We hire out and service handling equipment for hotels, trade fairs and small warehouses, where staff push loads by hand all day.
We want an electric platform cart that follows the person walking ahead, who wears a radio tag.

1. Carry 100 kg placed centrally. Take a 600 x 400 mm crate flat and keep it from sliding off on any side.
2. Keep up with a person walking at 1.2 m/s, up to 5 m ahead.
3. Climb and hold on a 1 in 12 ramp at full load, and cross 10 mm door sills.
4. Running straight, be at most 600 mm wide and 900 mm long. Turn round within 1.5 m. Loading height at most 450 mm.
5. Weigh at most 55 kg, because two people lift it into a van.
6. Run on 24 V and draw at most 650 W at rated load. Drive for 3 hours on the level with full load, and recharge overnight from an external charger.
7. On an emergency stop or loss of power, halt within 1 m on the level without relying on software. Never tip over in a stop, empty or full.
8. Detect people and obstacles in its way, low ones included, and stop short of them.
9. With a flat battery, one person must be able to free it and push it away.
10. Work indoors and on wet paved yards. Broken glass must not strand it.
11. Our own technicians must be able to change tyres, battery and fuse with hand tools. Bearings and seals must be trade sizes.
12. We expect to take 300 a year, at a cost of about EUR 2,400 each, assembled.

The designer's answer:

The payload is 100 kg. My budget by groups puts the cart at 40 kg, but the parts as sized add up nearer 46, so I calculate with 146 kg. On a 1 in 12 ramp the slope takes 146 x 9.81 x 0.083 = 119 N. Rolling resistance, at a guessed 2 per cent, takes another 29 N. The drives must therefore push 148 N for as long as the ramp lasts.

**Turning in 1.5 m**

Steered front wheels are the obvious layout. With a 458 mm wheelbase and 45 degrees of lock, the outer front corner of a 520 mm deck runs on a radius of √((458 + 260)² + 505²) = 878 mm. That needs 1.76 m, which is too much. Two driven rear wheels at different speeds turn the cart about the middle of its axle, with no steering gear. Two swivel casters carry the front.

The drive tyres are the stock 12 1/2 inch size, 320 mm across, and foam-filled so that glass cannot flatten them. The caster tyres are foam-filled too, 192 mm across. Such tyres cannot be levered over a full flange, so the drive rim has a screwed-on inner ring and the caster hub splits into two equal halves. One mould then serves all four hub halves of a cart.

**32 to 1 inside 182 mm**

Each gearbox mounts 182 mm from the cart's middle. A motor lying across the cart would need 62 mm of gear case, 112 of motor and 48 of brake and cover, 222 in all. Even the full 600 mm width would give only 214. Two such motors cannot lie in line across the cart, so I lay them lengthwise. This calls for a right-angle stage and leaves the middle free for the battery.

A two-start worm on a 24-tooth bronze wheel gives 12 to 1, and an 18/48 spur pair brings it to 32. A single-start worm would have a lead angle of 6.4 degrees, close to the friction angle at rest, and a released cart might refuse to be pushed. Two starts give 12.8 degrees.

The motor gives 0.6 N m at 4000 rpm. At an estimated 78 per cent efficiency that is 0.6 x 32 x 0.78 = 15 N m at the wheel, at 125 rpm. I rate it at 14.9 N m, or 186 N from both wheels against the 148 needed. The wheels could run at 2.1 m/s, and the controller caps that at 1.5.

At a 10 mm sill the drive wheels climb on an edge √(160² − 150²) = 56 mm ahead of their axle. With the centre of mass about 132 mm ahead and the casters' contact 414, that edge carries 1432 x 282 / 358 = 1128 N. That asks for 63 N m, and the two drives peak at 70.

The output shaft carries its wheel as a cantilever. Each wheel bears 1432 x 282 / 414 / 2 = 488 N at rest, and I allow three times that for bumps, about 1.5 kN. Acting 55 mm outside the middle of the main bearing, this bends the 20 mm shaft to 105 MPa there and to about 114 at the end of the gear's key seat, which hardened and tempered 42CrMo4 bears: tripled for the notch it is 342, against about 450 in reversed bending. The bearings are 6004 and 6002, with a 20 x 35 x 7 seal.

The cases are milled from 6061 plate. They are handed, so die casting would need a tool for each hand to make 300 cases a year, and the cost aim does not allow that. The drive wheels have spokes and a deep hub. They are sand-cast in A356, with draft both ways from the parting, then turned on the seats.

**Frame, deck and the scanner's slot**

The frame is sawn tube with laser-cut and folded sheet, welded. It needs no tools of its own, which again suits the price. The gearboxes bolt to 6.35 mm S355 plates.

The deck is 1.9 mm sheet on a 20 x 40 edge tube and four 20 x 20 x 1.5 ribs. If 1000 N rests on the middle of one inner rib, 480 mm long, the moment is 120 N m and the stress 198 MPa, below the 235 of S235 before the sheet helps. With bumps at three times the load, a small 100 kg load on two ribs would bring 297, so the sheet's share must be worked out before release. Hoops of 16 mm tube, each with a lower bar of 12 mm tube, stand on all four sides and leave 684 x 484 mm between them.

The scanner needs a view all round. On top of the cart the load would block it, and below the chassis the wheels would. I put its beam at 328 mm, above the tyres' tops at 320 and below the deck's edge at 344. Only the four posts and the loom interrupt it. This sets the deck's top at 386 mm.

The tag's radio module sits in a moulded ABS housing on the front edge, since sheet steel would block the signal. The housing is too narrow for two separate anchors, so one module with two antennas finds the bearing by phase. A range sensor looks ahead through a window.

The casters swivel on 15 mm stems of 42CrMo4. If one caster takes the drives' whole peak push of 437 N, 120 mm below its lower bearing, on top of its 228 N of weight at 44 mm of trail, the stem sees 189 MPa. The fork is bent from 4.76 mm plate.

**Stopping without falling over**

A spring-applied brake sits on each motor's tail: 0.8 x 32 = 25.6 N m at the wheel, 320 N for the pair. Either contact of the stop button opens the contactor and drops both brakes without the processor.

Stopping while backing is the awkward case. With a load 290 mm high, I estimate the centre of mass 132 mm ahead of the axle and 442 high, so the casters lift at 0.30 g. The brakes alone give 320 / 1432 = 0.22 g, but gear friction helps them: back-driven at about 2 − 1 / 0.78 = 72 per cent, they reach 0.31 g, or about 0.25 with the armatures' spin, and more as the worm slows and its friction rises. The casters may therefore lift, and the brakes' torque must be settled with that friction counted. The empty cart would lift at about 0.42 g and is braked at about 0.56 g, with friction and spin counted, so it does pitch. Backing is limited to 0.5 m/s, worth 13 mm of rise, while the anti-tip rollers touch only after the centre has risen about 15 mm (17 loaded), at 9 degrees. The rollers are there for loads on the rear edge and for full torque against a kerb.

A quarter turn of a lever behind each motor holds its brake off. A microswitch on each brake keeps the drives dead until both levers are upright again.

**Wiring, assembly and service**

The controller and driver boards, fuse and contactor sit on a floor that comes off downward, and a hatch above gives access to the fuse and the boards' sockets, though one driver's supply socket lies partly under the hatch's rim. Power leads run through slots in the floor's folded rear edge and through clips on the rear cross tube. The loom to the housing parts at an M12 plug in the lid. No cable crosses a moving joint.

The frame is welded and coated first, then the casters go on. The gearmotors are built and filled on the bench, lifted into slots in their plates and held by four screws each. Wheels, floor, battery and deck follow. Once its plug is pulled and the strap's two screws are out, the pack lifts over a low lip and slides out rearward. A drive wheel comes off with one nut, under its cap.

**Against the brief**

1. Load: met for a central crate, which with bumps puts 750 N over 400 mm of each rib, or 87 MPa; not shown for a smaller, heavy load. The crate has 84 mm to spare each way, and the rails hold it. One less than about 106 mm high would slide out under the hoops' tops, so each hoop has a second bar, 24 mm above the deck at the sides and the rear. The front one is 56 mm up, which leaves room for a suitcase's wheels. A crate flat enough to pass under it stops against the steel back of the tag module's housing. Loads at the deck's edge are to be tested.
2. Pace: met, 1.5 m/s. Following at 5 m: to be tested.
3. Ramp: met by calculation, 186 N against 148. Sill: 70 N m against 63 is a thin margin, to be tested. The brakes hold 320 N against 119.
4. Size: met. The cart is 535 wide and 785 long, or 818 with the casters swung forward in reverse. It turns within 1.3 m at any caster angle. The deck is at 386, within the 450. Over the rails, goods would have to be lifted 503 to 508 high, so the left hoop lifts out for loading. Two thumb screws under the deck's edge lock it, and are turned by hand. The cart does not notice a missing hoop: whoever loads it must put it back. That stays open until a switch at the hoop's foot blocks the drives; the model has none. A caster can stand out past the hub caps during a turn on the spot.
5. Mass: met on paper, 40 kg by budget and about 46 by parts. To be weighed.
6. Power: 2 x 13 A x 24 V = 624 W plus about 20 W for coils and electronics makes 644 against 650. The drivers' losses and the safety scanners that point 8 asks for come on top, and probably take the motors' full rating past the limit. The loaded ramp needs only 148 of the 186 N, about 624 x 148 / 186 = 497 W for the motors, which should leave room for both: to be tested. The pack holds 504 Wh. The level takes about 29 x 1.5 / (0.78 x 0.8) + 20 = 90 W, or 270 Wh in 3 hours, so I expect well over 3 hours, to be tested. Charging at 4 A takes about 5 hours.
7. Stopping: 1.5² / (2 x 2.19) = 0.51 m, or about 0.6 with the spin of the armatures, plus the brake's delay: met by calculation on a dry floor, from 1.5 m/s. A wet one must give the drive tyres a friction of about 0.2 (164 N on 800). But only software holds the speeds: at the wheels' full 2.1 m/s the first sum gives 1.01 m, and in reverse the cart could tip over. A speed limiter that works without the processor must be added, for both directions. With a load up to 290 mm high, the casters may lift in reverse, and with a taller one more easily. Empty in reverse, the casters lift briefly. To be tested.
8. Obstacles: missed for low ones; stopping short of taller ones is to be tested. The cart sees nothing below 328 mm, neither feet nor a step down, and I have not chosen safety-rated sensors. Safety-rated scanners must watch the way close above the floor, ahead, behind and where the front swings out in a turn, further out than the cart needs to stop, and sensors at both ends must look as far out for steps down; all must act on the stop circuit directly. They may break the cost aim, and whether so low a beam takes the foot of a ramp for an obstacle is to be tested.
9. Pushing by hand: the release is there, the effort is to be tested. Both levers must be turned.
10. Wet yards: to be tested. The chassis sheds splashes but is not sealed, so the boards are varnished. Glass: met by the foam-filled tyres.
11. Service: met for battery, fuse, bearings, shaft seals, O-rings and gaskets. The tyres are freed by a few screws, but stretching new ones on by hand is to be tested. Foam gaskets cut to shape would not be trade sizes, so they are laid from foam strip, 15 x 3 mm under the hatch and 5 x 2 mm under the housing and the brake covers.
12. Cost: not costed, so the EUR 2,400 stays open until the parts and assembly are priced. The tube and sheet frame, milled cases, sand-cast wheels and single caster-hub mould serve it.

One weakness remains outside the list. About 22 kg on the rear edge of the empty deck (46 x 104 / 215) lifts the casters, and the cart then leans back onto its rollers. These sit 28 mm above the floor, about as low as they can: at the ramp's foot they come 190 / 12 = 16 mm nearer to it, and a door sill takes another 10. An empty stop in reverse has only 2 mm of rise to spare and may end on them: to be tested.

**Blind to feet, light at the front**

The model that follows has four things still missing: the safety-rated scanners, the sensors for steps down, the speed limiter and the hoop's switch. All four hold up its release, and so do the open sums for the deck's sheet and the brakes' torque.

design.py (build123d, millimetres) builds the pieces and their assembly, and ends with product, the parts list, where each made piece names the folder of its shop programs. Its other words: bodies: what moves as one, the first standing still; joins: how the copies of a body hold; joints: a tree, each at 0 in the pose drawn; stops: copies that meet at the end of a range; couples: gears, screws, belts and cables; rolls: how it runs on the floor; cables: drawn only; order: each copy with the way it comes from, and how far; show: about six seconds of the product at work; along: threaded on before the wire is fixed; carries: the load of its use; yearly: how many are made in a year; spec: the ratings, loads, sizes and flows of such a product; drives: what moves each axis; tools: tool points with their payload. Part 1 of 4:

FILE: design.py
"""Person-following cargo cart, 100 kg, 24 V. Forward is -y, +x is the cart's left; the origin lies on the floor under the rear axle."""

import math

from build123d import *


# Stock sheet and plate
THIN, SHEET, PLATE, THICK, HEAVY = 1.21, 1.52, 4.76, 6.35, 9.53
SLIP, TIGHT, GRIP = 0.02, 0.01, 0.02  # comes off a shaft that slides into a bore; is added to a bearing's journal (k5); comes off a bore that is pressed into (N7)
BEND_R = 2
EDGE_BREAK = 0.4  # milled off the cut edges that a hand meets on deck sheet, lid, floor, motor plates and gear covers
TUBE_R = 2  # corner of the square and rectangular tubes
CLEAR = {3: 3.4, 4: 4.5, 5: 5.5, 6: 6.6, 8: 9}
PITCH = {3: 0.5, 4: 0.7, 5: 0.8, 6: 1, 8: 1.25, 12: 1.75}
WASHERS = {5: (5.3, 10, 1), 6: (6.4, 12, 1.6), 8: (8.4, 16, 1.6), 12: (13, 24, 2.5), 16: (17, 30, 3)}  # ISO 7089
SEAL_FOAM, SEAL_W, SEAL_GAP, DRAIN_D = 2, 5, 1.3, 4  # closed-cell EPDM strip under the rims of housing and brake covers, squeezed by 35 per cent; their drains

# Deck
DECK_W, DECK_L, DECK_T, DECK_TOP, DECK_FRONT = 520, 720, 1.9, 386, -505
EDGE_W, EDGE_H, EDGE_WALL = 20, 40, 1.2
DECK_Y = DECK_FRONT + DECK_L / 2
DECK_UNDER = DECK_TOP - DECK_T
EDGE_Z = DECK_UNDER - EDGE_H / 2
EDGE_X, EDGE_Y = (DECK_W - EDGE_W) / 2, (DECK_L - EDGE_W) / 2
RIBS, RIB, RIB_WALL = 4, 20, 1.5
POST_X, POST_YS = 130, (-325, 15)
RIB_YS = [POST_YS[0] + (POST_YS[1] - POST_YS[0]) * k / (RIBS - 1) for k in range(RIBS)]
BOLT_ACCESS_D, BOLT_PLUG_HOLE, SCREW_ACCESS_D = 14, 18, 11

# Rails
RAIL_D, RAIL_WALL, RAIL_BEND = 16, 1.2, 40
SIDE_RAIL_SPAN, SIDE_RAIL_H, END_RAIL_SPAN, END_RAIL_H = 662, 114, 422, 109
BAR_D, BAR_WALL, BAR_Z, FRONT_BAR_Z = 12, 1, 30, 62  # the hoops' lower bars; a suitcase's wheels pass under the front one
THUMB_SCREW = (24, 5, 12)  # DIN 653 M6: head, its height, length; two of them hold the left hoop, which lifts out for loading
PLUG_D, PLUG_IN, PLUG_SPIGOT, PLUG_HOLE, PLUG_THREAD = 13.5, 15, 12.5, 13, 12
PLUG_OUT = DECK_T + EDGE_H - EDGE_WALL

# Control housing; its own origin is the middle of its lower rear edge
HOUSING_W, HOUSING_H, HOUSING_WALL, HOUSING_DRAFT, HOUSING_R = 180, 134.5, 2.5, 1, 5
HOUSING_TOP_DEPTH, HOUSING_FOOT_DEPTH, HOUSING_KNEE = 33.5, 59, 81
WINDOW_W, WINDOW_H, WINDOW_R, WINDOW_Z, WINDOW_T, WINDOW_LAP = 42, 60, 8, 46.5, 2, 3
STOP_X, BUTTON_XS, BUTTON_Y, STOP_HOLE, BUTTON_HOLE = -66, (22, 64), -15.5, 16.5, 19.5
BOSS_X, BOSS_ZS, BOSS_D, INSERT_D, INSERT_L = 77, (EDGE_H / 2, 84), 10, 6, 8
TOP_BOSS_Z, DRAIN_X, DRAIN_Y = 120, 50, -8  # a fifth screw holds the top seam shut
LOOM_X, LOOM_HOLE, LOOM_D, LOOM_PLUG_D = 40, 17, 7, 15  # the loom's plug passes its holes

# Chassis
TRAY_BOTTOM, FRAME_TOP = 199, 257.5
NOSE_W, NOSE_FRONT, NOSE_R = 300, -502, 12
POD_W, POD_FRONT, TRAY_REAR = 374, -348, -135
WALL_Z = TRAY_BOTTOM + THIN
WALL_H = FRAME_TOP - WALL_Z
BEAM_W, BEAM_H, BEAM_WALL = 20, 40, 3
TUBE, TUBE_WALL = 30, 1.5
CROSS_Y = TRAY_REAR + TUBE / 2
LID_REAR = TRAY_REAR + 8
FLOOR_SCREW_YS, FLOOR_HOLE, FLOOR_BOSS_D, FLOOR_THREAD, FLOOR_GAP = (-430, -270, -155), 6, 12, 9, 1
SOCKET_Y, POWER_Y, GAUGE_Y, PANEL_Z = -327, -291, -243, 223
SOCKET_HOLE, SOCKET_SCREWS, POWER_HOLE, GAUGE_CUT = 24, ((-9.5, 12), (9.5, -12)), 16.5, (56, 28)  # D-size XLR flange

# Casters; the fork's own origin is the top of its crown
SWIVEL_X, SWIVEL_Y, SWIVELS, TRAIL = 211, -458, (12, 8), 44
HEAD_D, HEAD_L, HEAD_Z = 36, 52, 212
CROWN_Z, CROWN_HALF, CROWN_FRONT, CROWN_REAR = 206, 19.5, -22, 36
FORK_T, FORK_HALF, FORK_KNEE, FORK_BEND_R = PLATE, 33, -38, 4
CASTER_D, CASTER_W = 192, 48
AXLE_DROP, AXLE_HOLE, STEM_HOLE = CASTER_D / 2 - CROWN_Z, 8.3, 15.2
HUB_SEAT_D, HUB_FLANGE_D, HUB_HALF, HUB_WALL, HUB_BOSS_D, HUB_RIBS = 94, 106, 21, 2.5, 28, 6  # bead seat for a 50-94 tyre (ETRTO)
HUB_SCREW_R, HUB_SCREWS, HUB_GRIP, HUB_FILLET = 32, 3, 0.08, HUB_WALL / 2
STEM_D, STEM_HEAD_D, STEM_HEAD_H, STEM_COLLAR, STEM_SCREW, STEM_THREAD = 15, 24, 8, 26, 12, 16
STEM_HEX, STEM_HEX_H = 19, 6  # for a 19 mm socket, which is 26 across and passes between the fork's legs

# Drive wheels; a wheel's own z points outward from its middle plane
TYRE_D, TYRE_W, WHEEL_X, TREAD_BLOCKS, TREAD_SLANT = 320, 57, 230, 44, 25
AXLE_Z = TYRE_D / 2
BEAD_D, RIM_D, RIM_INNER_D, RIM_HALF, RIM_FLANGE = 203, 222, 194, 22, 5
SPOKES, SPOKE_ANGLE, SPOKE_CROWN, SPOKE_DEPTH = 5, 45, 4, 13
OPENING_CENTRE, OPENING_R, OPENING_CORNER = 102, 51, 5
RECESS_D, RECESS_DEPTH = 84, 8
WHEEL_HUB_D, RING_SCREW_R, RING_BOSS_D, CAST_DRAFT, NUT_ROOM_D, NUT_SEAT = 36, 94, 13, 2, 44, 14
CAP_D, CAP_H, CAP_TOP, CAP_NOTCHES = 68, 10.5, 37.5, 6
CAP_WALL, CAP_BORE, CAP_BOSS_D, CAP_RING, CAP_GROOVE_D, CAP_GROOVE = 2, 60, 59.4, (56, 2), 56.6, (29, 31.65)
CAP_BOSS_TOP = CAP_TOP - CAP_WALL

# Anti-tip rollers, on arms of the motor plates: they ride 28 above the floor, 16 for the ramp's foot and 10 for a sill, and catch the cart at 9 degrees of pitch
ROLLER_D, ROLLER_W, ROLLER_BORE, ROLLER_Y, ROLLER_LIFT = 60, 20, 12.2, 190, 28
ROLLER_Z, ROLLER_BUSH = ROLLER_LIFT + ROLLER_D / 2, (8.2, 12, ROLLER_W + 1)

# Suitcase, the sample load
CASE_W, CASE_L, CASE_H, CASE_AT, CASE_TURN = 434, 652, 290, (-8, -138), 1
CASE_R, CASE_BAND_Z, CASE_BAND_H = 20, 140, 64
CASE_WHEEL_D, CASE_LOW_WHEELS, CASE_HIGH_WHEELS = 54, (168, 25), (180, 238)  # across and up

# Ball bearings: bore, outside, width, inner ring's outside
BEARINGS = {"608": (8, 22, 7, 12.5), "6000": (10, 26, 8, 15.1), "6001": (12, 28, 8, 17.1), "6002": (15, 32, 9, 20.4), "6004": (20, 42, 12, 27)}

# Gearbox, 32 to 1, with 135 ml of ISO VG 460 worm gear oil. Its own z points outward from the mounting face, x to the rear and y up
MOUNT_X, PILOT_D, PILOT_H = 182, 46, 8
SPUR_MODULE, PINION_TEETH, GEAR_TEETH, BACKLASH = 1.5, 18, 48, 0.15
WORM_MODULE, WORM_STARTS, WORM_D, WHEEL_TEETH, WORM_L = 2, 2, 18, 24, 26
LEAD_ANGLE = math.degrees(math.asin(WORM_STARTS * WORM_MODULE / WORM_D))
WORM_PITCH = math.pi * WORM_MODULE / math.cos(math.radians(LEAD_ANGLE))
SPUR_CENTRES, COUNTER_RISE = SPUR_MODULE * (PINION_TEETH + GEAR_TEETH) / 2, 30
COUNTER = (-SPUR_CENTRES * math.cos(math.radians(COUNTER_RISE)), SPUR_CENTRES * math.sin(math.radians(COUNTER_RISE)))
WORM_HEIGHT = COUNTER[1] + (WORM_D + WHEEL_TEETH * WORM_PITCH / math.pi) / 2
CASE_FLOOR, GEAR_FACE, WORM_PLANE, WHEEL_FACE, COVER_BOSS, CASE_DEPTH = -13, 14, -43, 14, -54, 62
GEAR_BACK = CASE_FLOOR - 2 - GEAR_FACE
CASE_FRONT, CASE_REAR, CASE_BOTTOM, CASE_TOP, CASE_STEP = -86, 44, -45, 83, (59, -24)
GEAR_ROOM_R, WHEEL_ROOM_R, COVER_T, COVER_BOSS_W = 39, 29, 5, 40
COVER_RING, COVER_GROOVE, GROOVE_LAND, GROOVE_BEND = (104, 2), (2.7, 1.5), 1, 12  # the O-ring is squeezed by 25 per cent, and fills 78 of its groove
MOUNT_SCREWS = [(33, -33), (-45, -14), (-77, 33), (36, 29)]
COVER_SCREWS, COVER_DOWELS = [(34, -34), (-45, -14), (-79, 35), (37, 31), (-25, 77.5)], [(-78, 13), (20, 77)]
CASE_THREAD, DOWEL_D, DOWEL_L, DOWEL_IN = 13, 4, 12, 7
WORM_FRONT, WORM_REAR, COUPLING_AT, COUPLING_L, DRIVE_D, DRIVE_FLATS = -70, -19, 20, 26, 10, 7
SHAFT_FLATS = DRIVE_FLATS - 0.15  # of worm and armature, which slide into the coupling
COUPLING_PLAY = 1  # the coupling floats between their shoulders, and passes none of the worm's thrust to the motor
OUTPUT_SEAL, WORM_SEAL, SEAL_STOP_D = (20, 35, 7), (12, 24, 7), 32
TUNNEL_D, NOSE_LEAD_IN, END_CAP = 27, 0.5, (20, 4)
OIL_LEVEL, PORT_D, PORT_PITCH, PORT_THREAD, BREATHER_AT = 18, 10, 1, 8, -63  # the worm wheel dips 20 deep, and carries the oil up to the worm
LEVEL_PLUG_AT = (22, OIL_LEVEL + PORT_D / 2)
SLEEVE_RING, SLEEVE_GROOVE_D, SLEEVE_GROOVE = (25, 1.5), 25.7, (34, 36)
END_PLAY, PUSH = 0.2, 0.005  # of each shaft between its bearings; comes off the worm's nose (h5)
WHEEL_SHAFT_D, WHEEL_THREAD, RING_THREAD = 17, 18.5, 11
WHEEL_KEY, GEAR_KEY, WORM_KEY = (5, 5, 32), (6, 6, 16), (4, 4, 20)  # DIN 6885 A
WHEEL_KEYWAY, GEAR_KEYWAY, WORM_KEYWAY = 10.8, 12.8, 7.8

# Motor, brake and encoder; their own z points to the rear and x up
WORM_X, WORM_Z = MOUNT_X + WORM_PLANE, AXLE_Z + WORM_HEIGHT
FLANGE, FLANGE_BOLT, FLANGE_SCREW, MOTOR_PILOT = 84, 34, (17, 13), 25
MOTOR_D, MOTOR_L, MOTOR_LUG, MOTOR_NOSE, TAIL_D = 80, 112, 6, 17, 8
BRAKE_D, BRAKE_L, BRAKE_BOLT_R, ENCODER_D, ENCODER_L, ENCODER_BOLT_R = 72, 30, 30, 34, 12, 13
HOOD_L, HOOD_WALL, HOOD_BOLT_R, HOOD_DRAIN_Z = 48, 2, 27, 6
OUTLET_Z, OUTLET_HOLE, OUTLET_GRIP, TAIL_LEAD_D, TAIL_LEAD_Y, TIE_Z, TIE_ANGLE = 38, 12, 0.4, 3.5, 2.3, 72, 60  # the leads of brake and encoder leave underneath, and are tied to the motor
CAM_X, CAM_IN, CAM_FINGER, CAM_THREAD, RELEASE_TURN = 26, 10, (9.5, 4, 5), 9, 90  # the brake's hand release
LEVER_L, LEVER_T, LEVER_HUB_D, LEVER_NECK, LEVER_GRIP_D, LEVER_PLAY = 50, 3.04, 18, 10, 16, 0.3
LEVER_Z = HOOD_L - BRAKE_L + 2.5
MOTOR_FACE = CASE_REAR + THICK
MOTOR_END = MOTOR_FACE + MOTOR_L

# Rear frame and battery
UPPER_TOP, VENT = FRAME_TOP + TUBE, 4
POST_TOP = DECK_UNDER - RIB - HEAVY
PLATE_LAP = 12  # of a motor plate on its rear rail
BATTERY, CRADLE_Z, CRADLE_LIP, CRADLE_LAP, CRADLE_PLAY = (138, 220, 72), 148, 14, 15, 0.5
BATTERY_Y = CROSS_Y + TUBE / 2 + THIN + CRADLE_PLAY + BATTERY[1] / 2
PACK_REAR, PACK_PLUG_Z, PACK_PLUG, PACK_PLUG_IN, PACK_PLUG_OUT, PACK_PIN_X = BATTERY_Y + BATTERY[1] / 2, 205, (21, 10), 10, 16, 5.5  # XT90
CLIP_X, CLIP_HOLE, CLIP_BORE, CLIP_DROP = 84, 6.3, 16, 11.5
CRADLE_HALF = BATTERY[0] / 2 + CRADLE_PLAY + THIN
STRAP_Y, STRAP_W, STRAP_T, STRAP_BOLT_X, STRAP_PAD, FOAM = 80, 26, 3.42, 84, 4, 6
STRAP_Z = CRADLE_Z + THIN + BATTERY[2] + STRAP_PAD

# Electrics in the chassis, which keeps out splashes but is not sealed: the boards are varnished, and water drains at the floor's edge
BOARD_T, STANDOFF_L, STANDOFF_D, CLINCH_HOLE = 1.6, 8, 4.2, {3: 4.2, 4: 5.4, 6: 8.7}
CONTROLLER, CONTROLLER_AT = (150, 84), (0, -324)
CONTROLLER_HOLES = [(x, y) for x in (-70, 0, 70) for y in (-37, 37)]
CONTROLLER_PLUGS = {"right encoder": (-56, 35), "right driver": (-34, 35), "supply": (-13, 35), "coil": (12, 35), "left driver": (33, 35), "left encoder": (56, 35),
                    "power button": (62, 20), "gauge": (65, 8), "charge": (63, -8), "scanner": (-10, -22), "loom": (36, -22)}
DRIVER, DRIVER_X, DRIVER_Y, CAN_H = (112, 72), 58, -196, 25
DRIVER_HOLES = [(x, y) for x in (-51, 51) for y in (-31, 31)]
DRIVER_PLUGS = {"supply": (-42, 0), "motor": (-4, 27), "brake": (29, 29), "resistor": (-31, 28), "signal": (22, -29)}
BLOCK_X, BLOCK_Y, BLOCK_BOLT, BLOCK_H, CONTACTOR_H = 73, -257, 29, 18, 32
FUSE_AT, CONTACTOR_AT, BUS_AT = (-BLOCK_X, BLOCK_Y), (0, BLOCK_Y), (BLOCK_X, BLOCK_Y)
STUD_X, STUD_PAD, STUD_L = 15, (10, 4), 12  # a MIDI link has its M5 holes 30 apart
GROMMET_HOLE, GROMMET_Z, SLOT_BORE, BULKHEAD_Y = 14, 218, 8, TRAY_REAR + 4
SLOT_XS = {"signal": 76, "motor": 96, "pack": 145, "resistor": 168}
GROMMET_XS = [s * x for x in SLOT_XS.values() for s in (1, -1)]

# Hatch in the lid, over the fuse and every socket; the loom's socket; the scanner, whose beam passes between the tyres' tops and the deck
HATCH, HATCH_Y, HATCH_T, HATCH_RIM, HATCH_FOAM, HATCH_GAP = (220, 232), -252, 1.9, 15, 3, 2
HATCH_SCREWS = [(i * (HATCH[0] - HATCH_RIM) / 2, j * (HATCH[1] - HATCH_RIM) / 2) for i in (-1, 0, 1) for j in (-1, 0, 1) if i or j]
LOOM_SOCKET_AT, LOOM_SOCKET_HOLE = (-165, -295), 16.5
SCANNER_AT, SCANNER_SCREWS, SCANNER_BEAM, BEAM_Z = (0, -398), [(14, 14), (-14, -14)], 27.5, 328
STAND_W, STAND_WEB, STAND_FOOT, STAND_H = 44, -26, 20, BEAM_Z - SCANNER_BEAM - FRAME_TOP - THIN
STAND_SCREWS = [(STAND_WEB - STAND_FOOT + 8, s * (STAND_W / 2 - 8)) for s in (1, -1)]
SCANNER_GROMMET_AT, SCANNER_LEAD_D = (-66, SCANNER_AT[1]), 3.5

# The screw heads on the motor plates hold the braking resistors, which the plates cool, and the clips of their leads
RESISTOR_AT, RESISTOR_BOLT, LEAD_CLIP_Y = (-47, 241), 45, -113
RESISTOR, RESISTOR_TAB, LEAD_CLIP_THREAD = (75, 30, 13), 2.5, 9

# Electrics on the housing's back cover, across and up from its lower edge
ANCHOR, ANCHOR_AT, ANCHOR_PLUG = (44, 46), (44, 69), (0, -19)
ANCHOR_HOLES = [(x, y) for x in (-18.5, 18.5) for y in (-19.5, 19.5)]
HEAD_BOARD, HEAD_BOARD_AT, HEAD_BOARD_HOLES = (54, 36), (-42, 25), [(-22.5, -12), (22.5, -12)]
HEAD_PLUGS = {"follow button": (-6.5, 13), "mode button": (6.5, 13), "anchor": (19.5, 13), "stop": (-18, 3), "receiver": (-4, 3), "range": (12, 3), "loom": (0, -10)}
RANGE_Z, RANGE_BOLT, BRACKET_W, BRACKET_HALF, BRACKET_FOOT, BRACKET_H = 50, 18, 22, 27, 12, 15
RECEIVER_AT, RECEIVER_BOLT = (-27, 114), 13


LOW = (Align.CENTER, Align.CENTER, Align.MIN)
HIGH = (Align.CENTER, Align.CENTER, Align.MAX)
SIDES = (1, -1)


def polar(radius, degrees):
    return radius * math.cos(math.radians(degrees)), radius * math.sin(math.radians(degrees))


def outline(points, plane=Plane.XY):
    """A sketch through corners (u, v) or (u, v, radius)."""
    with BuildSketch() as sketch:
        with BuildLine():
            Polyline(*[p[:2] for p in points], close=True)
        make_face()
        for u, v, radius in (p for p in points if len(p) == 3):
            fillet(sketch.vertices().sort_by_distance((u, v, 0))[0], radius)
    return plane * sketch.sketch


def half_section(points):
    """A sketch through corners (radius, z), to be turned about Z."""
    return outline(points, Plane.XZ)


def strip_section(points, thickness, radius, plane=Plane.XY):
    """The section of a folded strip: one face runs through the points, and the metal lies to its left."""
    path = [Vector(*p) for p in points]
    ways = [(b - a).normalized() for a, b in zip(path, path[1:])]
    lefts = [Vector(-w.Y, w.X) for w in ways]
    near, far = [path[0]], [path[0] + lefts[0] * thickness]
    near_r, far_r = [()], [()]
    for corner, before, after in zip(path[1:], lefts, lefts[1:]):
        turns_left = before.cross(after).Z > 0
        near.append(corner)
        far.append(corner + (before + after) * (thickness / (1 + before.dot(after))))
        near_r.append((radius + thickness * turns_left,))
        far_r.append((radius + thickness * (not turns_left),))
    corners = [*zip(near, near_r), (path[-1], ()), (path[-1] + lefts[-1] * thickness, ()), *zip(far[::-1], far_r[::-1])]
    return outline([(p.X, p.Y, *r) for p, r in corners], plane)


def tube_section(width, height, wall, plane):
    with BuildSketch(plane) as sketch:
        RectangleRounded(width, height, TUBE_R)
        Rectangle(width - 2 * wall, height - 2 * wall, mode=Mode.SUBTRACT)
    return sketch.sketch


def ring_section(bore, outside, z0, z1):
    return half_section([(bore / 2, z0), (outside / 2, z0), (outside / 2, z1), (bore / 2, z1)])


def mirrored(half):
    """The corners of one side, followed by those of the other side of u = 0."""
    return [*half, *[(-p[0], *p[1:]) for p in reversed(half)]]


# ---------------------------------------------------------------- deck and rails

RAIL_FEET = [(s * EDGE_X, e * SIDE_RAIL_SPAN / 2) for s in SIDES for e in SIDES] + [(s * END_RAIL_SPAN / 2, e * EDGE_Y) for s in SIDES for e in SIDES]
POSTS = [(s * POST_X, y) for y in POST_YS for s in SIDES]


def make_deck_sheet():
    with BuildPart() as p:
        with BuildSketch():
            RectangleRounded(DECK_W, DECK_L, EDGE_W)
            with Locations(*RAIL_FEET):
                Circle(PLUG_HOLE / 2, mode=Mode.SUBTRACT)
            with Locations(*[(x, y - DECK_Y) for x, y in POSTS]):
                Circle(BOLT_PLUG_HOLE / 2, mode=Mode.SUBTRACT)
        extrude(amount=DECK_T)
    return p.part


def deck_tube(length, rail_span, housing=False):
    """A length of the deck's edge along x. A rail's plug passes the top wall and is screwed to the bottom one."""
    with BuildPart() as p:
        extrude(tube_section(EDGE_W, EDGE_H, EDGE_WALL, Plane.YZ), length / 2, both=True)
        with Locations(*[(s * rail_span / 2, 0) for s in SIDES]):
            Cylinder(PLUG_HOLE / 2, EDGE_H, align=LOW, mode=Mode.SUBTRACT)
            Cylinder(CLEAR[6] / 2, EDGE_H, align=HIGH, mode=Mode.SUBTRACT)
        if housing:
            with BuildSketch(Plane.XZ):
                with Locations(*[(s * BOSS_X, 0) for s in SIDES]):
                    Circle(CLEAR[5] / 2)
                with Locations((LOOM_X, 0)):
                    Circle(LOOM_HOLE / 2)
            extrude(amount=EDGE_W, both=True, mode=Mode.SUBTRACT)
            with Locations(*[Plane((s * BOSS_X, 0, 0), z_dir=(0, 1, 0)) for s in SIDES]):
                Cylinder(SCREW_ACCESS_D / 2, EDGE_W, align=LOW, mode=Mode.SUBTRACT)
    return p.part


def make_deck_side_tube():
    return deck_tube(DECK_L - 2 * EDGE_W, SIDE_RAIL_SPAN)


def make_deck_front_tube():
    return deck_tube(DECK_W - 2 * EDGE_W, END_RAIL_SPAN, housing=True)


def make_deck_rear_tube():
    return deck_tube(DECK_W - 2 * EDGE_W, END_RAIL_SPAN)


def make_deck_corner():
    with BuildPart() as p:
        revolve(ring_section(2 * (EDGE_W - SHEET), 2 * EDGE_W, -EDGE_H / 2, EDGE_H / 2), Axis.Z, 90)
    return p.part


def make_deck_rib():
    """A deck bolt's head sinks through the top wall, which then seats the hole's plug, and clamps the bottom one to the post."""
    with BuildPart() as p:
        extrude(tube_section(RIB, RIB, RIB_WALL, Plane.YZ), DECK_W / 2 - EDGE_W, both=True)
        with Locations(*[(s * POST_X, 0) for s in SIDES]):
            Cylinder(BOLT_ACCESS_D / 2, RIB, align=LOW, mode=Mode.SUBTRACT)
            Cylinder(CLEAR[8] / 2, RIB, align=HIGH, mode=Mode.SUBTRACT)
        with Locations((LOOM_SOCKET_AT[0], 0)):
            Cylinder(CLIP_HOLE / 2, RIB, align=HIGH, mode=Mode.SUBTRACT)
    return p.part


def rail(span, height):
    with BuildPart() as p:
        with BuildLine(Plane.XZ) as path:
            FilletPolyline((-span / 2, 0), (-span / 2, height), (span / 2, height), (span / 2, 0), radius=RAIL_BEND)
        with BuildSketch():
            with Locations((-span / 2, 0)):
                Circle(RAIL_D / 2)
                Circle(RAIL_D / 2 - RAIL_WALL, mode=Mode.SUBTRACT)
        sweep(path=path.wire())
    return p.part


def make_side_rail():
    return rail(SIDE_RAIL_SPAN, SIDE_RAIL_H)


def make_end_rail():
    return rail(END_RAIL_SPAN, END_RAIL_H)


def rail_bar(span):
    """Its ends are coped onto the hoop's legs."""
    with BuildPart() as p:
        with BuildSketch(Plane.YZ):
            Circle(BAR_D / 2)
            Circle(BAR_D / 2 - BAR_WALL, mode=Mode.SUBTRACT)
        extrude(amount=span / 2, both=True)
        Cylinder(VENT / 2, BAR_D, align=HIGH, mode=Mode.SUBTRACT)
        with Locations(*[(s * span / 2, 0) for s in SIDES]):
            Cylinder(RAIL_D / 2, 2 * BAR_D, mode=Mode.SUBTRACT)
    return p.part


def make_side_bar():
    return rail_bar(SIDE_RAIL_SPAN)


def make_end_bar():
    return rail_bar(END_RAIL_SPAN)


PLUG_PROFILE = [(PLUG_SPIGOT / 2 - 0.6, -PLUG_OUT), (PLUG_SPIGOT / 2, 0.6 - PLUG_OUT), (PLUG_SPIGOT / 2, 0), (PLUG_D / 2, 0), (PLUG_D / 2, PLUG_IN - 1), (PLUG_D / 2 - 1, PLUG_IN)]


def make_rail_plug():
    with BuildPart() as p:
        revolve(half_section([*PLUG_PROFILE, (0, PLUG_IN), (0, PLUG_THREAD - PLUG_OUT), (3, PLUG_THREAD - PLUG_OUT), (3, -PLUG_OUT)]), Axis.Z)
    return p.part


# ---------------------------------------------------------------- control housing

HOUSING_SLOPE = math.degrees(math.atan2(HOUSING_FOOT_DEPTH - HOUSING_TOP_DEPTH, HOUSING_KNEE))
HOUSING_BOSSES = [*[(s * BOSS_X, z) for z in BOSS_ZS for s in SIDES], (0, TOP_BOSS_Z)]
HOUSING_DRAINS = [(s * DRAIN_X, DRAIN_Y) for s in SIDES]
WINDOW_PLANE = Plane((0, -HOUSING_FOOT_DEPTH + WINDOW_Z * math.tan(math.radians(HOUSING_SLOPE)), WINDOW_Z), (1, 0, 0), (0, *polar(1, 180 - HOUSING_SLOPE)))
BUTTON_PLANE = Plane((0, 0, HOUSING_H), (1, 0, 0), (0, *polar(1, 90 + HOUSING_DRAFT)))


def housing_body(inset=0.0):
    """The wedge, or with an inset the room inside it."""
    lean = math.tan(math.radians(HOUSING_DRAFT))
    slope = math.tan(math.radians(HOUSING_SLOPE))
    top, foot = HOUSING_TOP_DEPTH - inset, HOUSING_FOOT_DEPTH - inset * math.hypot(1, slope)
    low = inset + foot * lean
    side = [(0, inset), (low * slope - foot, low), (-top, (foot - top) / slope, 20 + inset), (-top, HOUSING_H - inset - top * lean), (0, HOUSING_H - inset)]
    half = HOUSING_W / 2 - inset
    with BuildPart() as p:
        extrude(outline(side, Plane.YZ), HOUSING_W, both=True)
        extrude(outline(mirrored([(half, 0), (half - HOUSING_H * lean, -HOUSING_H)])), 2 * HOUSING_H, both=True, mode=Mode.INTERSECT)
        flanks = [f for f in p.faces() if abs(f.normal_at().X) > 0.9]
        fillet([e for f in flanks for e in f.edges() if e.center().Y < -top + 1], HOUSING_R - inset)
        ends = [f for f in p.faces().filter_by(GeomType.PLANE) if abs(f.normal_at().Z) > 0.9]
        fillet([e for f in ends for e in f.edges() if e.center().Y < -1], 1 if inset else 2)
    return p.part


def housing_room():
    """What the mould's core forms: the inside and the gap for the seal, less the bosses with their ribs. The bosses bear on the back cover."""
    bosses = [Plane((x, 0, z), (x, 0, 0) if x else (0, 0, 1), (0, -1, 0)) for x, z in HOUSING_BOSSES]  # each x points to the nearest wall
    with BuildPart() as p:
        add(housing_body(HOUSING_WALL))
        Box(2 * HOUSING_W, SEAL_GAP, 3 * HOUSING_H, align=(Align.CENTER, Align.MAX, Align.CENTER))
        rib = extrude(outline(mirrored([(0.5, SEAL_GAP + 1), (1.1, HOUSING_FOOT_DEPTH)]), Plane.YZ), 2 * BOSS_D, dir=(1, 0, 0), mode=Mode.PRIVATE)
        with Locations(*bosses):
            Cone(BOSS_D / 2, BOSS_D / 2 + 0.7, HOUSING_FOOT_DEPTH, align=LOW, mode=Mode.SUBTRACT)
            add(rib, mode=Mode.SUBTRACT)
        for x, z in HOUSING_BOSSES:
            depth = max(HOUSING_TOP_DEPTH, HOUSING_FOOT_DEPTH - (z + INSERT_D / 2) * math.tan(math.radians(HOUSING_SLOPE))) - HOUSING_WALL
            with Locations(Plane((x, 0, z), (1, 0, 0), (0, -1, 0))):
                Cylinder(INSERT_D / 2, INSERT_L, align=LOW)
                Cone(INSERT_D / 2 - 0.2, INSERT_D / 2 - 0.7, depth, align=LOW)
    return p.part


def housing_window():
    """The opening, which widens toward the front for the mould's sake."""
    with BuildPart() as p:
        for depth, less in ((0.2, 0), (-HOUSING_WALL - 0.2, 0.2)):
            with BuildSketch(Plane(WINDOW_PLANE.origin + Vector(0, -depth / math.cos(math.radians(HOUSING_SLOPE)), 0), WINDOW_PLANE.x_dir, WINDOW_PLANE.z_dir)):
                RectangleRounded(WINDOW_W - 2 * less, WINDOW_H - 2 * less, WINDOW_R - less)
        loft(ruled=True)
    return p.part


BUTTON_HOLES = [(STOP_X, STOP_HOLE), *[(x, BUTTON_HOLE) for x in BUTTON_XS]]


def make_housing():
    with BuildPart() as p:
        add(housing_body())
        add(housing_room(), mode=Mode.SUBTRACT)
        add(housing_window(), mode=Mode.SUBTRACT)
        with BuildSketch(BUTTON_PLANE):
            for x, diameter in BUTTON_HOLES:
                with Locations((x, BUTTON_Y)):
                    Circle(diameter / 2)
        extrude(amount=2 * HOUSING_WALL, both=True, mode=Mode.SUBTRACT)
        with Locations(*HOUSING_DRAINS):
            Cylinder(DRAIN_D / 2, 2 * HOUSING_WALL, align=LOW, mode=Mode.SUBTRACT)
    return p.part


def make_housing_seal():
    """Stuck on the back cover, under the housing's rim"""
    with BuildPart() as p:
        with BuildSketch():
            with Locations((0, HOUSING_H / 2)):
                RectangleRounded(HOUSING_W, HOUSING_H, 2)
                RectangleRounded(HOUSING_W - 2 * SEAL_W, HOUSING_H - 2 * SEAL_W, 2, mode=Mode.SUBTRACT)
        extrude(amount=SEAL_FOAM)
    return p.part


def make_window():
    with BuildPart() as p:
        with BuildSketch():
            RectangleRounded(WINDOW_W + 2 * WINDOW_LAP, WINDOW_H + WINDOW_LAP, WINDOW_R)
        extrude(amount=WINDOW_T)
    return p.part


# ---------------------------------------------------------------- chassis skin

TRAY_HALF = [(POD_W / 2, POD_FRONT, BEND_R + SHEET), (NOSE_W / 2, POD_FRONT), (NOSE_W / 2, NOSE_FRONT, NOSE_R)]


def make_nose_wall():
    with BuildPart() as p:
        path = [(-NOSE_W / 2, POD_FRONT + SHEET), (-NOSE_W / 2, NOSE_FRONT), (NOSE_W / 2, NOSE_FRONT), (NOSE_W / 2, POD_FRONT + SHEET)]
        extrude(strip_section(path, SHEET, NOSE_R - SHEET), WALL_H, dir=(0, 0, 1))
        with BuildSketch(Plane.YZ):
            with Locations((SWIVEL_Y, WALL_H)):
                RectangleRounded(BEAM_W + 0.4, 2 * BEAM_H, TUBE_R)
        extrude(amount=NOSE_W, both=True, mode=Mode.SUBTRACT)
    return p.part


def pod_wall(left):
    with BuildPart() as p:
        extrude(strip_section([(NOSE_W / 2, POD_FRONT), (POD_W / 2, POD_FRONT), (POD_W / 2, TRAY_REAR)], SHEET, BEND_R), WALL_H, dir=(0, 0, 1))
        if left:
            with BuildSketch(Plane.YZ.offset(POD_W / 2)):
                with Locations((SOCKET_Y, PANEL_Z - WALL_Z)):
                    Circle(SOCKET_HOLE / 2)
                    with Locations(*SOCKET_SCREWS):
                        Circle(3 / 2)  # tapped M3
                with Locations((POWER_Y, PANEL_Z - WALL_Z)):
                    Circle(POWER_HOLE / 2)
                with Locations((GAUGE_Y, PANEL_Z - WALL_Z)):
                    Rectangle(*GAUGE_CUT)
            extrude(amount=-SHEET, mode=Mode.SUBTRACT)
        else:
            mirror(about=Plane.YZ, mode=Mode.REPLACE)
    return p.part


def make_left_wall():
    return pod_wall(True)


def make_right_wall():
    return pod_wall(False)


HATCH_OPENING = (HATCH[0] - 2 * HATCH_RIM, HATCH[1] - 2 * HATCH_RIM, 15)
LID_NUTS = [(x, HATCH_Y + y) for x, y in HATCH_SCREWS] + [(SCANNER_AT[0] + x, SCANNER_AT[1] + y) for x, y in STAND_SCREWS]


def make_lid():
    """Welded onto the walls and round the front posts."""
    with BuildPart() as p:
        extrude(outline(mirrored([(MOUNT_X - 1, LID_REAR), (MOUNT_X - 1, TRAY_REAR - 1), (POD_W / 2, TRAY_REAR - 1), *TRAY_HALF])), THIN, dir=(0, 0, 1))
        with BuildSketch():
            with Locations(*POSTS[:2]):
                RectangleRounded(TUBE + 0.4, TUBE + 0.4, TUBE_R)
            with Locations((0, HATCH_Y)):
                RectangleRounded(*HATCH_OPENING)
            for places, diameter in ((LID_NUTS, CLINCH_HOLE[4]), ([LOOM_SOCKET_AT], LOOM_SOCKET_HOLE), ([SCANNER_GROMMET_AT], GROMMET_HOLE)):
                with Locations(*places):
                    Circle(diameter / 2)
        extrude(amount=THIN, mode=Mode.SUBTRACT)
    return p.part


def hatch_outline():
    with BuildSketch() as sketch:
        RectangleRounded(*HATCH, HATCH_RIM / 2)
        with Locations(*HATCH_SCREWS):
            Circle(CLEAR[4] / 2, mode=Mode.SUBTRACT)
    return sketch.sketch


def make_hatch():
    with BuildPart() as p:
        extrude(hatch_outline(), HATCH_T)
    return p.part


def make_hatch_seal():
    """Four lengths of strip; the hatch squeezes them by a third."""
    with BuildPart() as p:
        with BuildSketch():
            add(hatch_outline())
            Rectangle(*HATCH_OPENING[:2], mode=Mode.SUBTRACT)
        extrude(amount=-HATCH_FOAM)
    return p.part


def make_scanner_stand():
    """A Z of sheet; its foot lies beside the scanner, where a driver reaches the screws."""
    with BuildPart() as p:
        extrude(strip_section([(STAND_WEB - STAND_FOOT, 0), (STAND_WEB, 0), (STAND_WEB, STAND_H - SHEET), (STAND_W / 2, STAND_H - SHEET)], SHEET, BEND_R, Plane.XZ), STAND_W / 2, both=True)
        with Locations(*STAND_SCREWS):
            Cylinder(CLEAR[4] / 2, SHEET, align=LOW, mode=Mode.SUBTRACT)
        with Locations((0, 0, STAND_H)), Locations(*SCANNER_SCREWS):
            Cylinder(CLEAR[3] / 2, SHEET, align=HIGH, mode=Mode.SUBTRACT)
    return p.part


BEAM_HALF = SWIVEL_X - math.sqrt(HEAD_D**2 - BEAM_W**2) / 2


def make_caster_beam():
    with BuildPart() as p:
        extrude(tube_section(BEAM_W, BEAM_H, BEAM_WALL, Plane.YZ), BEAM_HALF, both=True)
        Cylinder(VENT / 2, BEAM_H, align=HIGH, mode=Mode.SUBTRACT)
        with Locations(*[(s * SWIVEL_X, 0) for s in SIDES]):
            Cylinder(HEAD_D / 2, 2 * BEAM_H, mode=Mode.SUBTRACT)
    return p.part


HEAD_BORE = 28


def make_head_tube():
    """Seats for two 6002 bearings."""
    seat, width = BEARINGS["6002"][1] - GRIP, BEARINGS["6002"][2]
    end = [(HEAD_BORE / 2, width), (seat / 2, width), (seat / 2, 0.5), (seat / 2 + 0.5, 0), (HEAD_D / 2 - 0.5, 0), (HEAD_D / 2, 0.5)]
    with BuildPart() as p:
        revolve(half_section([*end, *[(r, HEAD_L - z) for r, z in reversed(end)]]), Axis.Z)
    return p.part


# ---------------------------------------------------------------- casters

FORK_LEG = [(CROWN_FRONT, 1), (CROWN_REAR, 1), (CROWN_REAR, FORK_KNEE - 4), (TRAIL + 16, AXLE_DROP + 6, 30), (TRAIL + 2, AXLE_DROP - 44, 5), (CROWN_FRONT, FORK_KNEE - 4)]
FORK_SECTION = mirrored([(FORK_HALF, AXLE_DROP - 50), (FORK_HALF, FORK_KNEE), (CROWN_HALF, 0)])
FORK_PIERCINGS = [[(-8, -50, 2), (19, -50, 2), (20, -86, 2)], [(29, -66, 2), (42, -96, 2), (27, -96, 2)]]


def make_fork():
    with BuildPart() as p:
        extrude(strip_section(FORK_SECTION, FORK_T, FORK_BEND_R, Plane.XZ), 2 * TRAIL, both=True)
        extrude(outline(FORK_LEG, Plane.YZ), FORK_HALF, both=True, mode=Mode.INTERSECT)
        for piercing in FORK_PIERCINGS:
            extrude(outline(piercing, Plane.YZ), FORK_HALF, both=True, mode=Mode.SUBTRACT)
        with Locations((0, TRAIL, AXLE_DROP)):
            Cylinder(AXLE_HOLE / 2, 2 * FORK_HALF, rotation=(0, 90, 0), mode=Mode.SUBTRACT)
        Cylinder(STEM_HOLE / 2, 2 * FORK_T, mode=Mode.SUBTRACT)
    return p.part


def make_caster_tyre():
    """Foam-filled, with five ribs and a ring on each wall; sold as 200 x 50 (50-94), it measures 192 x 48. It is stretched over its seat."""
    r, half, seat, flange = CASTER_D / 2, CASTER_W / 2, HUB_SEAT_D / 2 - 1.2, HUB_FLANGE_D / 2 + 0.5
    with BuildPart() as p:
        with BuildSketch(Plane.XZ):
            with Locations((r - half, 0)):
                Circle(half)
            add(outline([(seat, HUB_WALL - HUB_HALF), (flange, HUB_WALL - HUB_HALF), (flange, -HUB_HALF), (flange + 7, -HUB_HALF), (r - half, 2 - half),
                         (r - half, half - 2), (flange + 7, HUB_HALF), (flange, HUB_HALF), (flange, HUB_HALF - HUB_WALL), (seat, HUB_HALF - HUB_WALL)]))
            with Locations((r - half, 0)), PolarLocations(half, 6, -45, 108):
                Rectangle(3, 1.4, mode=Mode.SUBTRACT)
            with Locations(*[(flange + 9, s * HUB_HALF) for s in SIDES]):
                Circle(1.2)
        revolve(axis=Axis.Z)
    return p.part


HUB_LEAN = math.tan(math.radians(1))
HUB_BOLTS = [polar(HUB_SCREW_R, 90 + 360 / HUB_SCREWS * k) for k in range(HUB_SCREWS)]
HUB_PIN = polar(HUB_SCREW_R, 30)


def caster_hub(stock):
    """One of two equal halves that clamp the tyre, with stock in the seat of its 608 bearing. The axle's spacers keep the bearing in."""
    seat, width = BEARINGS["608"][1] - HUB_GRIP, BEARINGS["608"][2]
    barrel, boss, lean = HUB_SEAT_D / 2, HUB_BOSS_D / 2, HUB_HALF * HUB_LEAN
    with BuildPart() as p:
        revolve(half_section([
            (seat / 2 - 2 + 0.2, 0), (barrel - lean, 0), (barrel, HUB_HALF - HUB_WALL, HUB_FILLET), (HUB_FLANGE_D / 2, HUB_HALF - HUB_WALL), (HUB_FLANGE_D / 2, HUB_HALF),
            (barrel - HUB_WALL, HUB_HALF, HUB_WALL), (barrel - HUB_WALL - lean, HUB_WALL), (boss, HUB_WALL), (boss - lean, HUB_HALF),
            (seat / 2 + 0.4, HUB_HALF), (seat / 2 - stock / 2, HUB_HALF - 0.4), (seat / 2 - stock, HUB_HALF - width), (seat / 2 - 2, HUB_HALF - width)]), Axis.Z)
        rib = extrude(outline(mirrored([(1.4, HUB_WALL / 2), (1.1, HUB_HALF - 4, 0.8)]), Plane.YZ.offset(boss - 1)), barrel - boss - 1, dir=(1, 0, 0), mode=Mode.PRIVATE)
        with PolarLocations(0, HUB_RIBS):
            add(rib)
        fillet({*p.edges(Select.NEW), *p.edges().filter_by_position(Axis.Z, HUB_WALL - 0.1, HUB_WALL + 0.1)}, HUB_FILLET)  # wherever ribs, web, boss and barrel meet
        with Locations(*HUB_BOLTS):
            Cylinder(CLEAR[4] / 2, 2 * HUB_WALL, mode=Mode.SUBTRACT)
        with Locations(HUB_PIN):
            Cone(1.7, 1.95, HUB_WALL, align=HIGH)
        with Locations((-HUB_PIN[0], HUB_PIN[1])):
            Cylinder(2.05, 2 * HUB_WALL, mode=Mode.SUBTRACT)
    return p.part


def make_caster_hub():
    return caster_hub(0)


# ---------------------------------------------------------------- drive wheels

RIM_BACK = PLATE - RIM_HALF
SPOKE_FACE = RIM_HALF + SPOKE_CROWN
RECESS_FLOOR = SPOKE_FACE - RECESS_DEPTH
RING_SCREWS = [polar(RING_SCREW_R, 360 / SPOKES * k) for k in range(SPOKES)]
CAST_LEAN = math.tan(math.radians(CAST_DRAFT))


def wheel_opening(z):
    """The gap between two spokes at height z; it widens both ways from the mould's parting."""
    more = abs(z - RECESS_FLOOR) * CAST_LEAN
    with BuildSketch() as sketch:
        Circle(RIM_INNER_D / 2 - 1 + more)
        with PolarLocations(OPENING_CENTRE, 1, 180 / SPOKES):
            Circle(OPENING_R + more, mode=Mode.INTERSECT)
        fillet(sketch.vertices(), OPENING_CORNER + more)
    return Plane.XY.offset(z) * sketch.sketch


def wheel_casting(stock=0.0):
    """Rim, spokes and hub as they leave the sand, with stock on the faces that are turned."""
    back, under = RIM_BACK - stock, RIM_HALF - SPOKE_DEPTH
    wall, hub = RIM_INNER_D / 2 - 4, WHEEL_HUB_D / 2
    with BuildPart() as p:
        revolve(half_section([
            (0, -RIM_HALF - stock), (hub, -RIM_HALF - stock), (hub + 2, under, 6), (wall, under, 3), (wall + 1, back), (BEAD_D / 2 + stock, back),
            (BEAD_D / 2 + 1.5 * stock, RIM_HALF - RIM_FLANGE - stock), (RIM_D / 2 + stock, RIM_HALF - RIM_FLANGE - stock), (RIM_D / 2 + 1.1 * stock, RECESS_FLOOR),
            (RIM_D / 2 + stock, RIM_HALF + stock), (RIM_INNER_D / 2 + 1, RIM_HALF + stock), (RECESS_D / 2 + 8, SPOKE_FACE + stock), (RECESS_D / 2, SPOKE_FACE + stock), (RECESS_D / 2 - 1, RECESS_FLOOR, 3),
            (CAP_BOSS_D / 2 + 2.5, RECESS_FLOOR, 3), (CAP_BOSS_D / 2 + 1.5, CAP_BOSS_TOP + stock), (0, CAP_BOSS_TOP + stock)]), Axis.Z)
        gap = loft([wheel_opening(z) for z in (RIM_BACK - 4, RECESS_FLOOR, SPOKE_FACE + 4)], ruled=True, mode=Mode.PRIVATE)
        with PolarLocations(0, SPOKES):
            add(gap, mode=Mode.SUBTRACT)
        with Locations(*[(x, y, back) for x, y in RING_SCREWS]):
            Cone(RING_BOSS_D / 2 - 0.5, RING_BOSS_D / 2 + 0.5, under + 1 - back, align=LOW)
    return p.part


def make_drive_wheel():
    """Bead seat 203 for a 57-203 tyre; bore 17 with a DIN 6885 keyway."""
    boss = CAP_BOSS_D / 2
    with BuildPart() as p:
        add(wheel_casting())
        revolve(half_section([(0, -RIM_HALF), (WHEEL_SHAFT_D / 2 + 0.6, -RIM_HALF), (WHEEL_SHAFT_D / 2, 0.6 - RIM_HALF), (WHEEL_SHAFT_D / 2, NUT_SEAT),
                              (NUT_ROOM_D / 2, NUT_SEAT), (NUT_ROOM_D / 2, CAP_BOSS_TOP), (0, CAP_BOSS_TOP)]), Axis.Z, mode=Mode.SUBTRACT)
        revolve(half_section([(boss + 4, SPOKE_FACE), (boss, SPOKE_FACE), (boss, CAP_GROOVE[0]), (CAP_GROOVE_D / 2, CAP_GROOVE[0]), (CAP_GROOVE_D / 2, CAP_GROOVE[1]),
                              (boss, CAP_GROOVE[1]), (boss, CAP_BOSS_TOP - 1), (boss - 1, CAP_BOSS_TOP), (boss + 4, CAP_BOSS_TOP)]), Axis.Z, mode=Mode.SUBTRACT)
        Box(WHEEL_KEYWAY, WHEEL_KEY[0], 2 * RIM_HALF, align=(Align.MIN, Align.CENTER, Align.CENTER), mode=Mode.SUBTRACT)
        with Locations(*[(x, y, RIM_BACK) for x, y in RING_SCREWS]):
            Cylinder(5 / 2, RING_THREAD, align=LOW, mode=Mode.SUBTRACT)
    return p.part


def make_rim_ring():
    """The inner flange, which clamps the tyre"""
    with BuildPart() as p:
        with BuildSketch():
            Circle(RIM_D / 2)
            Circle(RING_SCREW_R - 8, mode=Mode.SUBTRACT)
            with Locations(*RING_SCREWS):
                Circle(CLEAR[5] / 2, mode=Mode.SUBTRACT)
        extrude(amount=PLATE)
    return p.part


TREAD = [(0, 5.5), (0.4, 7), (2, 16.5), (2.8, 18), (7, 27)]  # fall from the crown and distance from the middle, at the rows' edges

def make_drive_tyre():
    """Foam-filled 57-203 with five rows of blocks in a zigzag, notched shoulders and a rib on each wall. It is stretched over its seat, and squeezed between the flanges."""
    r, half, seat, flange = TYRE_D / 2, TYRE_W / 2, BEAD_D / 2 - 2, RIM_D / 2 + 0.5
    edge = [(r - fall, z) for fall, z in TREAD]
    sunk = [(a - 2.2, z) for a, z in edge]
    side = [edge[0], sunk[0], sunk[1], edge[1], edge[2], sunk[2], sunk[3], edge[3], edge[4], (r - 26, half + 1.5, 25), (flange, RIM_HALF + 0.5)]
    with BuildPart() as p:
        revolve(half_section([*side, (flange, RIM_HALF - RIM_FLANGE + 0.5), (seat, RIM_HALF - RIM_FLANGE + 0.5), (seat, RIM_BACK - 0.5), (flange, RIM_BACK - 0.5),
                              *[(a[0], -a[1], *a[2:]) for a in reversed(side)]]), Axis.Z)
        with Locations(*[(0, 0, s * (RIM_HALF + 2.8)) for s in SIDES]):
            Torus(flange + 7.5, 1.2)
        for row, (a, b) in enumerate((((r, -edge[0][1]), edge[0]), edge[1:3], edge[3:5])):
            tilt, length = math.degrees(math.atan2(b[0] - a[0], b[1] - a[1])), (math.dist(a, b) + 1.5) / math.cos(math.radians(TREAD_SLANT))
            slots = [Location(((a[0] + b[0]) / 2, 0, s * (a[1] + b[1]) / 2), (0, s * tilt, 0)) * Rot(TREAD_SLANT * (-1) ** row, 0, 0) for s in SIDES[:row + 1]]
            with PolarLocations(0, TREAD_BLOCKS, 180 / TREAD_BLOCKS * row), Locations(*slots):
                Box(3.4, 3, length, mode=Mode.SUBTRACT)
        with PolarLocations(edge[4][0] - 2, 2 * TREAD_BLOCKS, 90 / TREAD_BLOCKS), Locations(*[(0, 0, s * (half - 0.5)) for s in SIDES]):
            Box(9, 4, 4, mode=Mode.SUBTRACT)
    return p.part


def make_hub_cap():
    """It is pushed over the O-ring on the wheel's boss, and is pulled off by hand."""
    inner, outer = CAP_BORE / 2, CAP_D / 2
    with BuildPart() as p:
        revolve(half_section([(0, CAP_H), (outer - 0.3, CAP_H, 1.5), (outer, 0), (inner + 0.6, 0), (inner, 1.5), (inner - 0.07, CAP_H - CAP_WALL, 1), (0, CAP_H - CAP_WALL)]), Axis.Z)
        with PolarLocations(outer + 5.8, CAP_NOTCHES, 180 / CAP_NOTCHES):
            Cone(8, 8.3, CAP_H, align=LOW, mode=Mode.SUBTRACT)
    return p.part


# ---------------------------------------------------------------- suitcase (sample load)

CASE_WHEELS = [Location((s * x, -CASE_L / 2 - 33, z), (0, tilt, 0)) for (x, z), tilt in ((CASE_LOW_WHEELS, 0), (CASE_HIGH_WHEELS, 90)) for s in SIDES]
CASE_LATCH_YS = (-205, 205)


def make_suitcase():
    with BuildPart() as p:
        Box(CASE_W, CASE_L, CASE_H, align=LOW)
        fillet(p.edges().filter_by(Axis.Z), CASE_R)
        fillet(p.edges().group_by(Axis.Z)[-1] + p.edges().group_by(Axis.Z)[0], 14)
        with Locations(*[(0, CASE_L / 2 - 22, z) for z in (CASE_H + 3, 82.5)]), GridLocations(CASE_W - 54, 0, 2, 1):
            guards = Box(60, 50, 82, align=HIGH, mode=Mode.PRIVATE)
        add([guard.fillet(8, guard.edges()) for guard in guards.solids()])
        with BuildSketch(Plane.XZ.offset(CASE_L / 2)):
            with Locations((0, CASE_H - 20), (0, 20)), GridLocations(CASE_W - 40, 0, 2, 1):
                RectangleRounded(110, 120, 14)
        extrude(amount=-7, mode=Mode.SUBTRACT)
        with BuildSketch(Plane.XY.offset(CASE_H)):
            with Locations((0, -CASE_L / 2)), GridLocations(CASE_W - 40, 0, 2, 1):
                RectangleRounded(110, 90, 14)
            with Locations((0, CASE_L / 2)):
                RectangleRounded(56, 44, 6)
        extrude(amount=-7, mode=Mode.SUBTRACT)
        with BuildSketch(Plane.YZ):
            with Locations((0, CASE_H / 2)):
                Rectangle(CASE_L + 2, CASE_H + 2)
                RectangleRounded(CASE_L - 7, CASE_H - 7, 11, mode=Mode.SUBTRACT)
            with Locations((0, CASE_BAND_Z)):
                Rectangle(CASE_L + 4, CASE_BAND_H + 30, mode=Mode.SUBTRACT)
        flute = extrude(amount=7, both=True, mode=Mode.PRIVATE)
        with GridLocations(37, 0, 8, 1):
            add(flute, mode=Mode.SUBTRACT)
        with Locations((0, 0, CASE_H)), GridLocations(9 * 37, 0, 2, 1):
            Box(14, CASE_L - 130, 7, mode=Mode.SUBTRACT)
        with Locations(*[(s * CASE_W / 2, 0, z) for s in SIDES for z in (35, 70, 210, 248)]):
            Box(6, CASE_L - 110, 14, mode=Mode.SUBTRACT)
        with Locations((0, 0, CASE_H / 2)):
            Box(CASE_W - 24, CASE_L - 24, CASE_H - 24, mode=Mode.SUBTRACT)
        for wheel in CASE_WHEELS:
            with Locations(Location(wheel.position)):
                Box(15, 15, 15)
            with Locations(wheel):
                Cylinder(14, 15)
                with Locations((0, 24, 0)):
                    Box(30, 44, 15)
                with Locations((0, 35, 0)):
                    Cylinder(20, 14, rotation=(90, 0, 0))
        with BuildSketch(Plane.XY.offset(CASE_BAND_Z - 12)):
            with Locations((CASE_W / 2 + 5, 0)):
                RectangleRounded(60, 200, 16)
                RectangleRounded(36, 140, 8, mode=Mode.SUBTRACT)
        extrude(amount=24)
    return p.part


def make_suitcase_frame():
    with BuildPart() as p:
        with BuildSketch(Plane.XY.offset(CASE_BAND_Z - CASE_BAND_H / 2)):
            RectangleRounded(CASE_W + 6, CASE_L + 6, CASE_R + 3)
            RectangleRounded(CASE_W, CASE_L, CASE_R, mode=Mode.SUBTRACT)
        extrude(amount=CASE_BAND_H)
        with Locations((0, 0, CASE_BAND_Z + 20), (0, 0, CASE_BAND_Z - 24)):
            Box(2 * CASE_W, 2 * CASE_L, 9, mode=Mode.SUBTRACT)
        with Locations(*[(CASE_W / 2, y, CASE_BAND_Z) for y in CASE_LATCH_YS]):
            Box(9, 52, CASE_BAND_H + 8, align=(Align.MIN, Align.CENTER, Align.CENTER))
            with Locations((9, 0, 0)):
                Box(2, 24, 34, mode=Mode.SUBTRACT)
            with Locations((9, 0, -26)):
                Cylinder(5, 2, rotation=(0, 90, 0))
        with Locations(*[(CASE_W / 2, s * 85, CASE_BAND_Z) for s in SIDES]):
            Box(20, 30, 24, mode=Mode.SUBTRACT)
    return p.part


def make_suitcase_wheel():
    with BuildPart() as p:
        r = CASE_WHEEL_D / 2
        revolve(half_section([(0, 0), (r, 0, 3), (r, 14, 3), (0, 14)]), Axis.Z)
        with BuildSketch(Plane.XY.offset(14)):
            Circle(r - 6)
            Circle(7, mode=Mode.SUBTRACT)
            with PolarLocations(0, 4, 0, 180):
                Rectangle(2 * r, 2.5, mode=Mode.SUBTRACT)
        extrude(amount=-6, mode=Mode.SUBTRACT)
    return p.part


# ---------------------------------------------------------------- welded frame

FRAME_RAIL_L = TRAY_REAR - SWIVEL_Y - BEAM_W / 2
FLOOR_SCREWS, FLOOR_BOSS_L = [(s * POST_X, y) for y in FLOOR_SCREW_YS for s in SIDES], WALL_H - TUBE
AXLE_TUBE_Y = POST_YS[1]
REAR_RAIL_FRONT = LID_REAR + 2


def make_frame_rail():
    with BuildPart() as p:
        extrude(tube_section(TUBE, TUBE, TUBE_WALL, Plane.YZ), FRAME_RAIL_L / 2, both=True)
        Cylinder(VENT / 2, TUBE, align=HIGH, mode=Mode.SUBTRACT)
    return p.part


def make_floor_boss():
    with BuildPart() as p:
        Cylinder(FLOOR_BOSS_D / 2, FLOOR_BOSS_L, align=LOW)
        Cylinder(5 / 2, FLOOR_THREAD, align=LOW, mode=Mode.SUBTRACT)
    return p.part


def make_cross_tube():
    """Its holes vent it for welding; in the rear one they take the cable clips."""
    with BuildPart() as p:
        extrude(tube_section(TUBE, TUBE, TUBE_WALL, Plane.YZ), MOUNT_X, both=True)
        with GridLocations(2 * CLIP_X, 0, 2, 1):
            Cylinder(CLIP_HOLE / 2, TUBE, align=HIGH, mode=Mode.SUBTRACT)
    return p.part


def plain_tube(length):
    with BuildPart() as p:
        extrude(tube_section(TUBE, TUBE, TUBE_WALL, Plane.XY), length)
    return p.part


def make_rear_rail():
    return plain_tube(AXLE_TUBE_Y - TUBE / 2 - REAR_RAIL_FRONT)


def make_front_post():
    return plain_tube(POST_TOP - FRAME_TOP)


def make_rear_post():
    return plain_tube(POST_TOP - UPPER_TOP)


def make_post_cap():
    with BuildPart() as p:
        with BuildSketch():
            RectangleRounded(TUBE, TUBE, TUBE_R)
            Circle(8 / 2, mode=Mode.SUBTRACT)
        extrude(amount=HEAVY)
    return p.part


def make_tube_cap():
    with BuildPart() as p:
        with BuildSketch():
            RectangleRounded(TUBE, TUBE, TUBE_R)
            Circle(VENT / 2, mode=Mode.SUBTRACT)
        extrude(amount=SHEET)
    return p.part


RESISTOR_HOLES = [(s * RESISTOR_BOLT, 0) for s in SIDES]
PLATE_SCREWS = [*[(RESISTOR_AT[0] + y, RESISTOR_AT[1] - AXLE_Z) for y, _ in RESISTOR_HOLES], (LEAD_CLIP_Y, GROMMET_Z - AXLE_Z)]
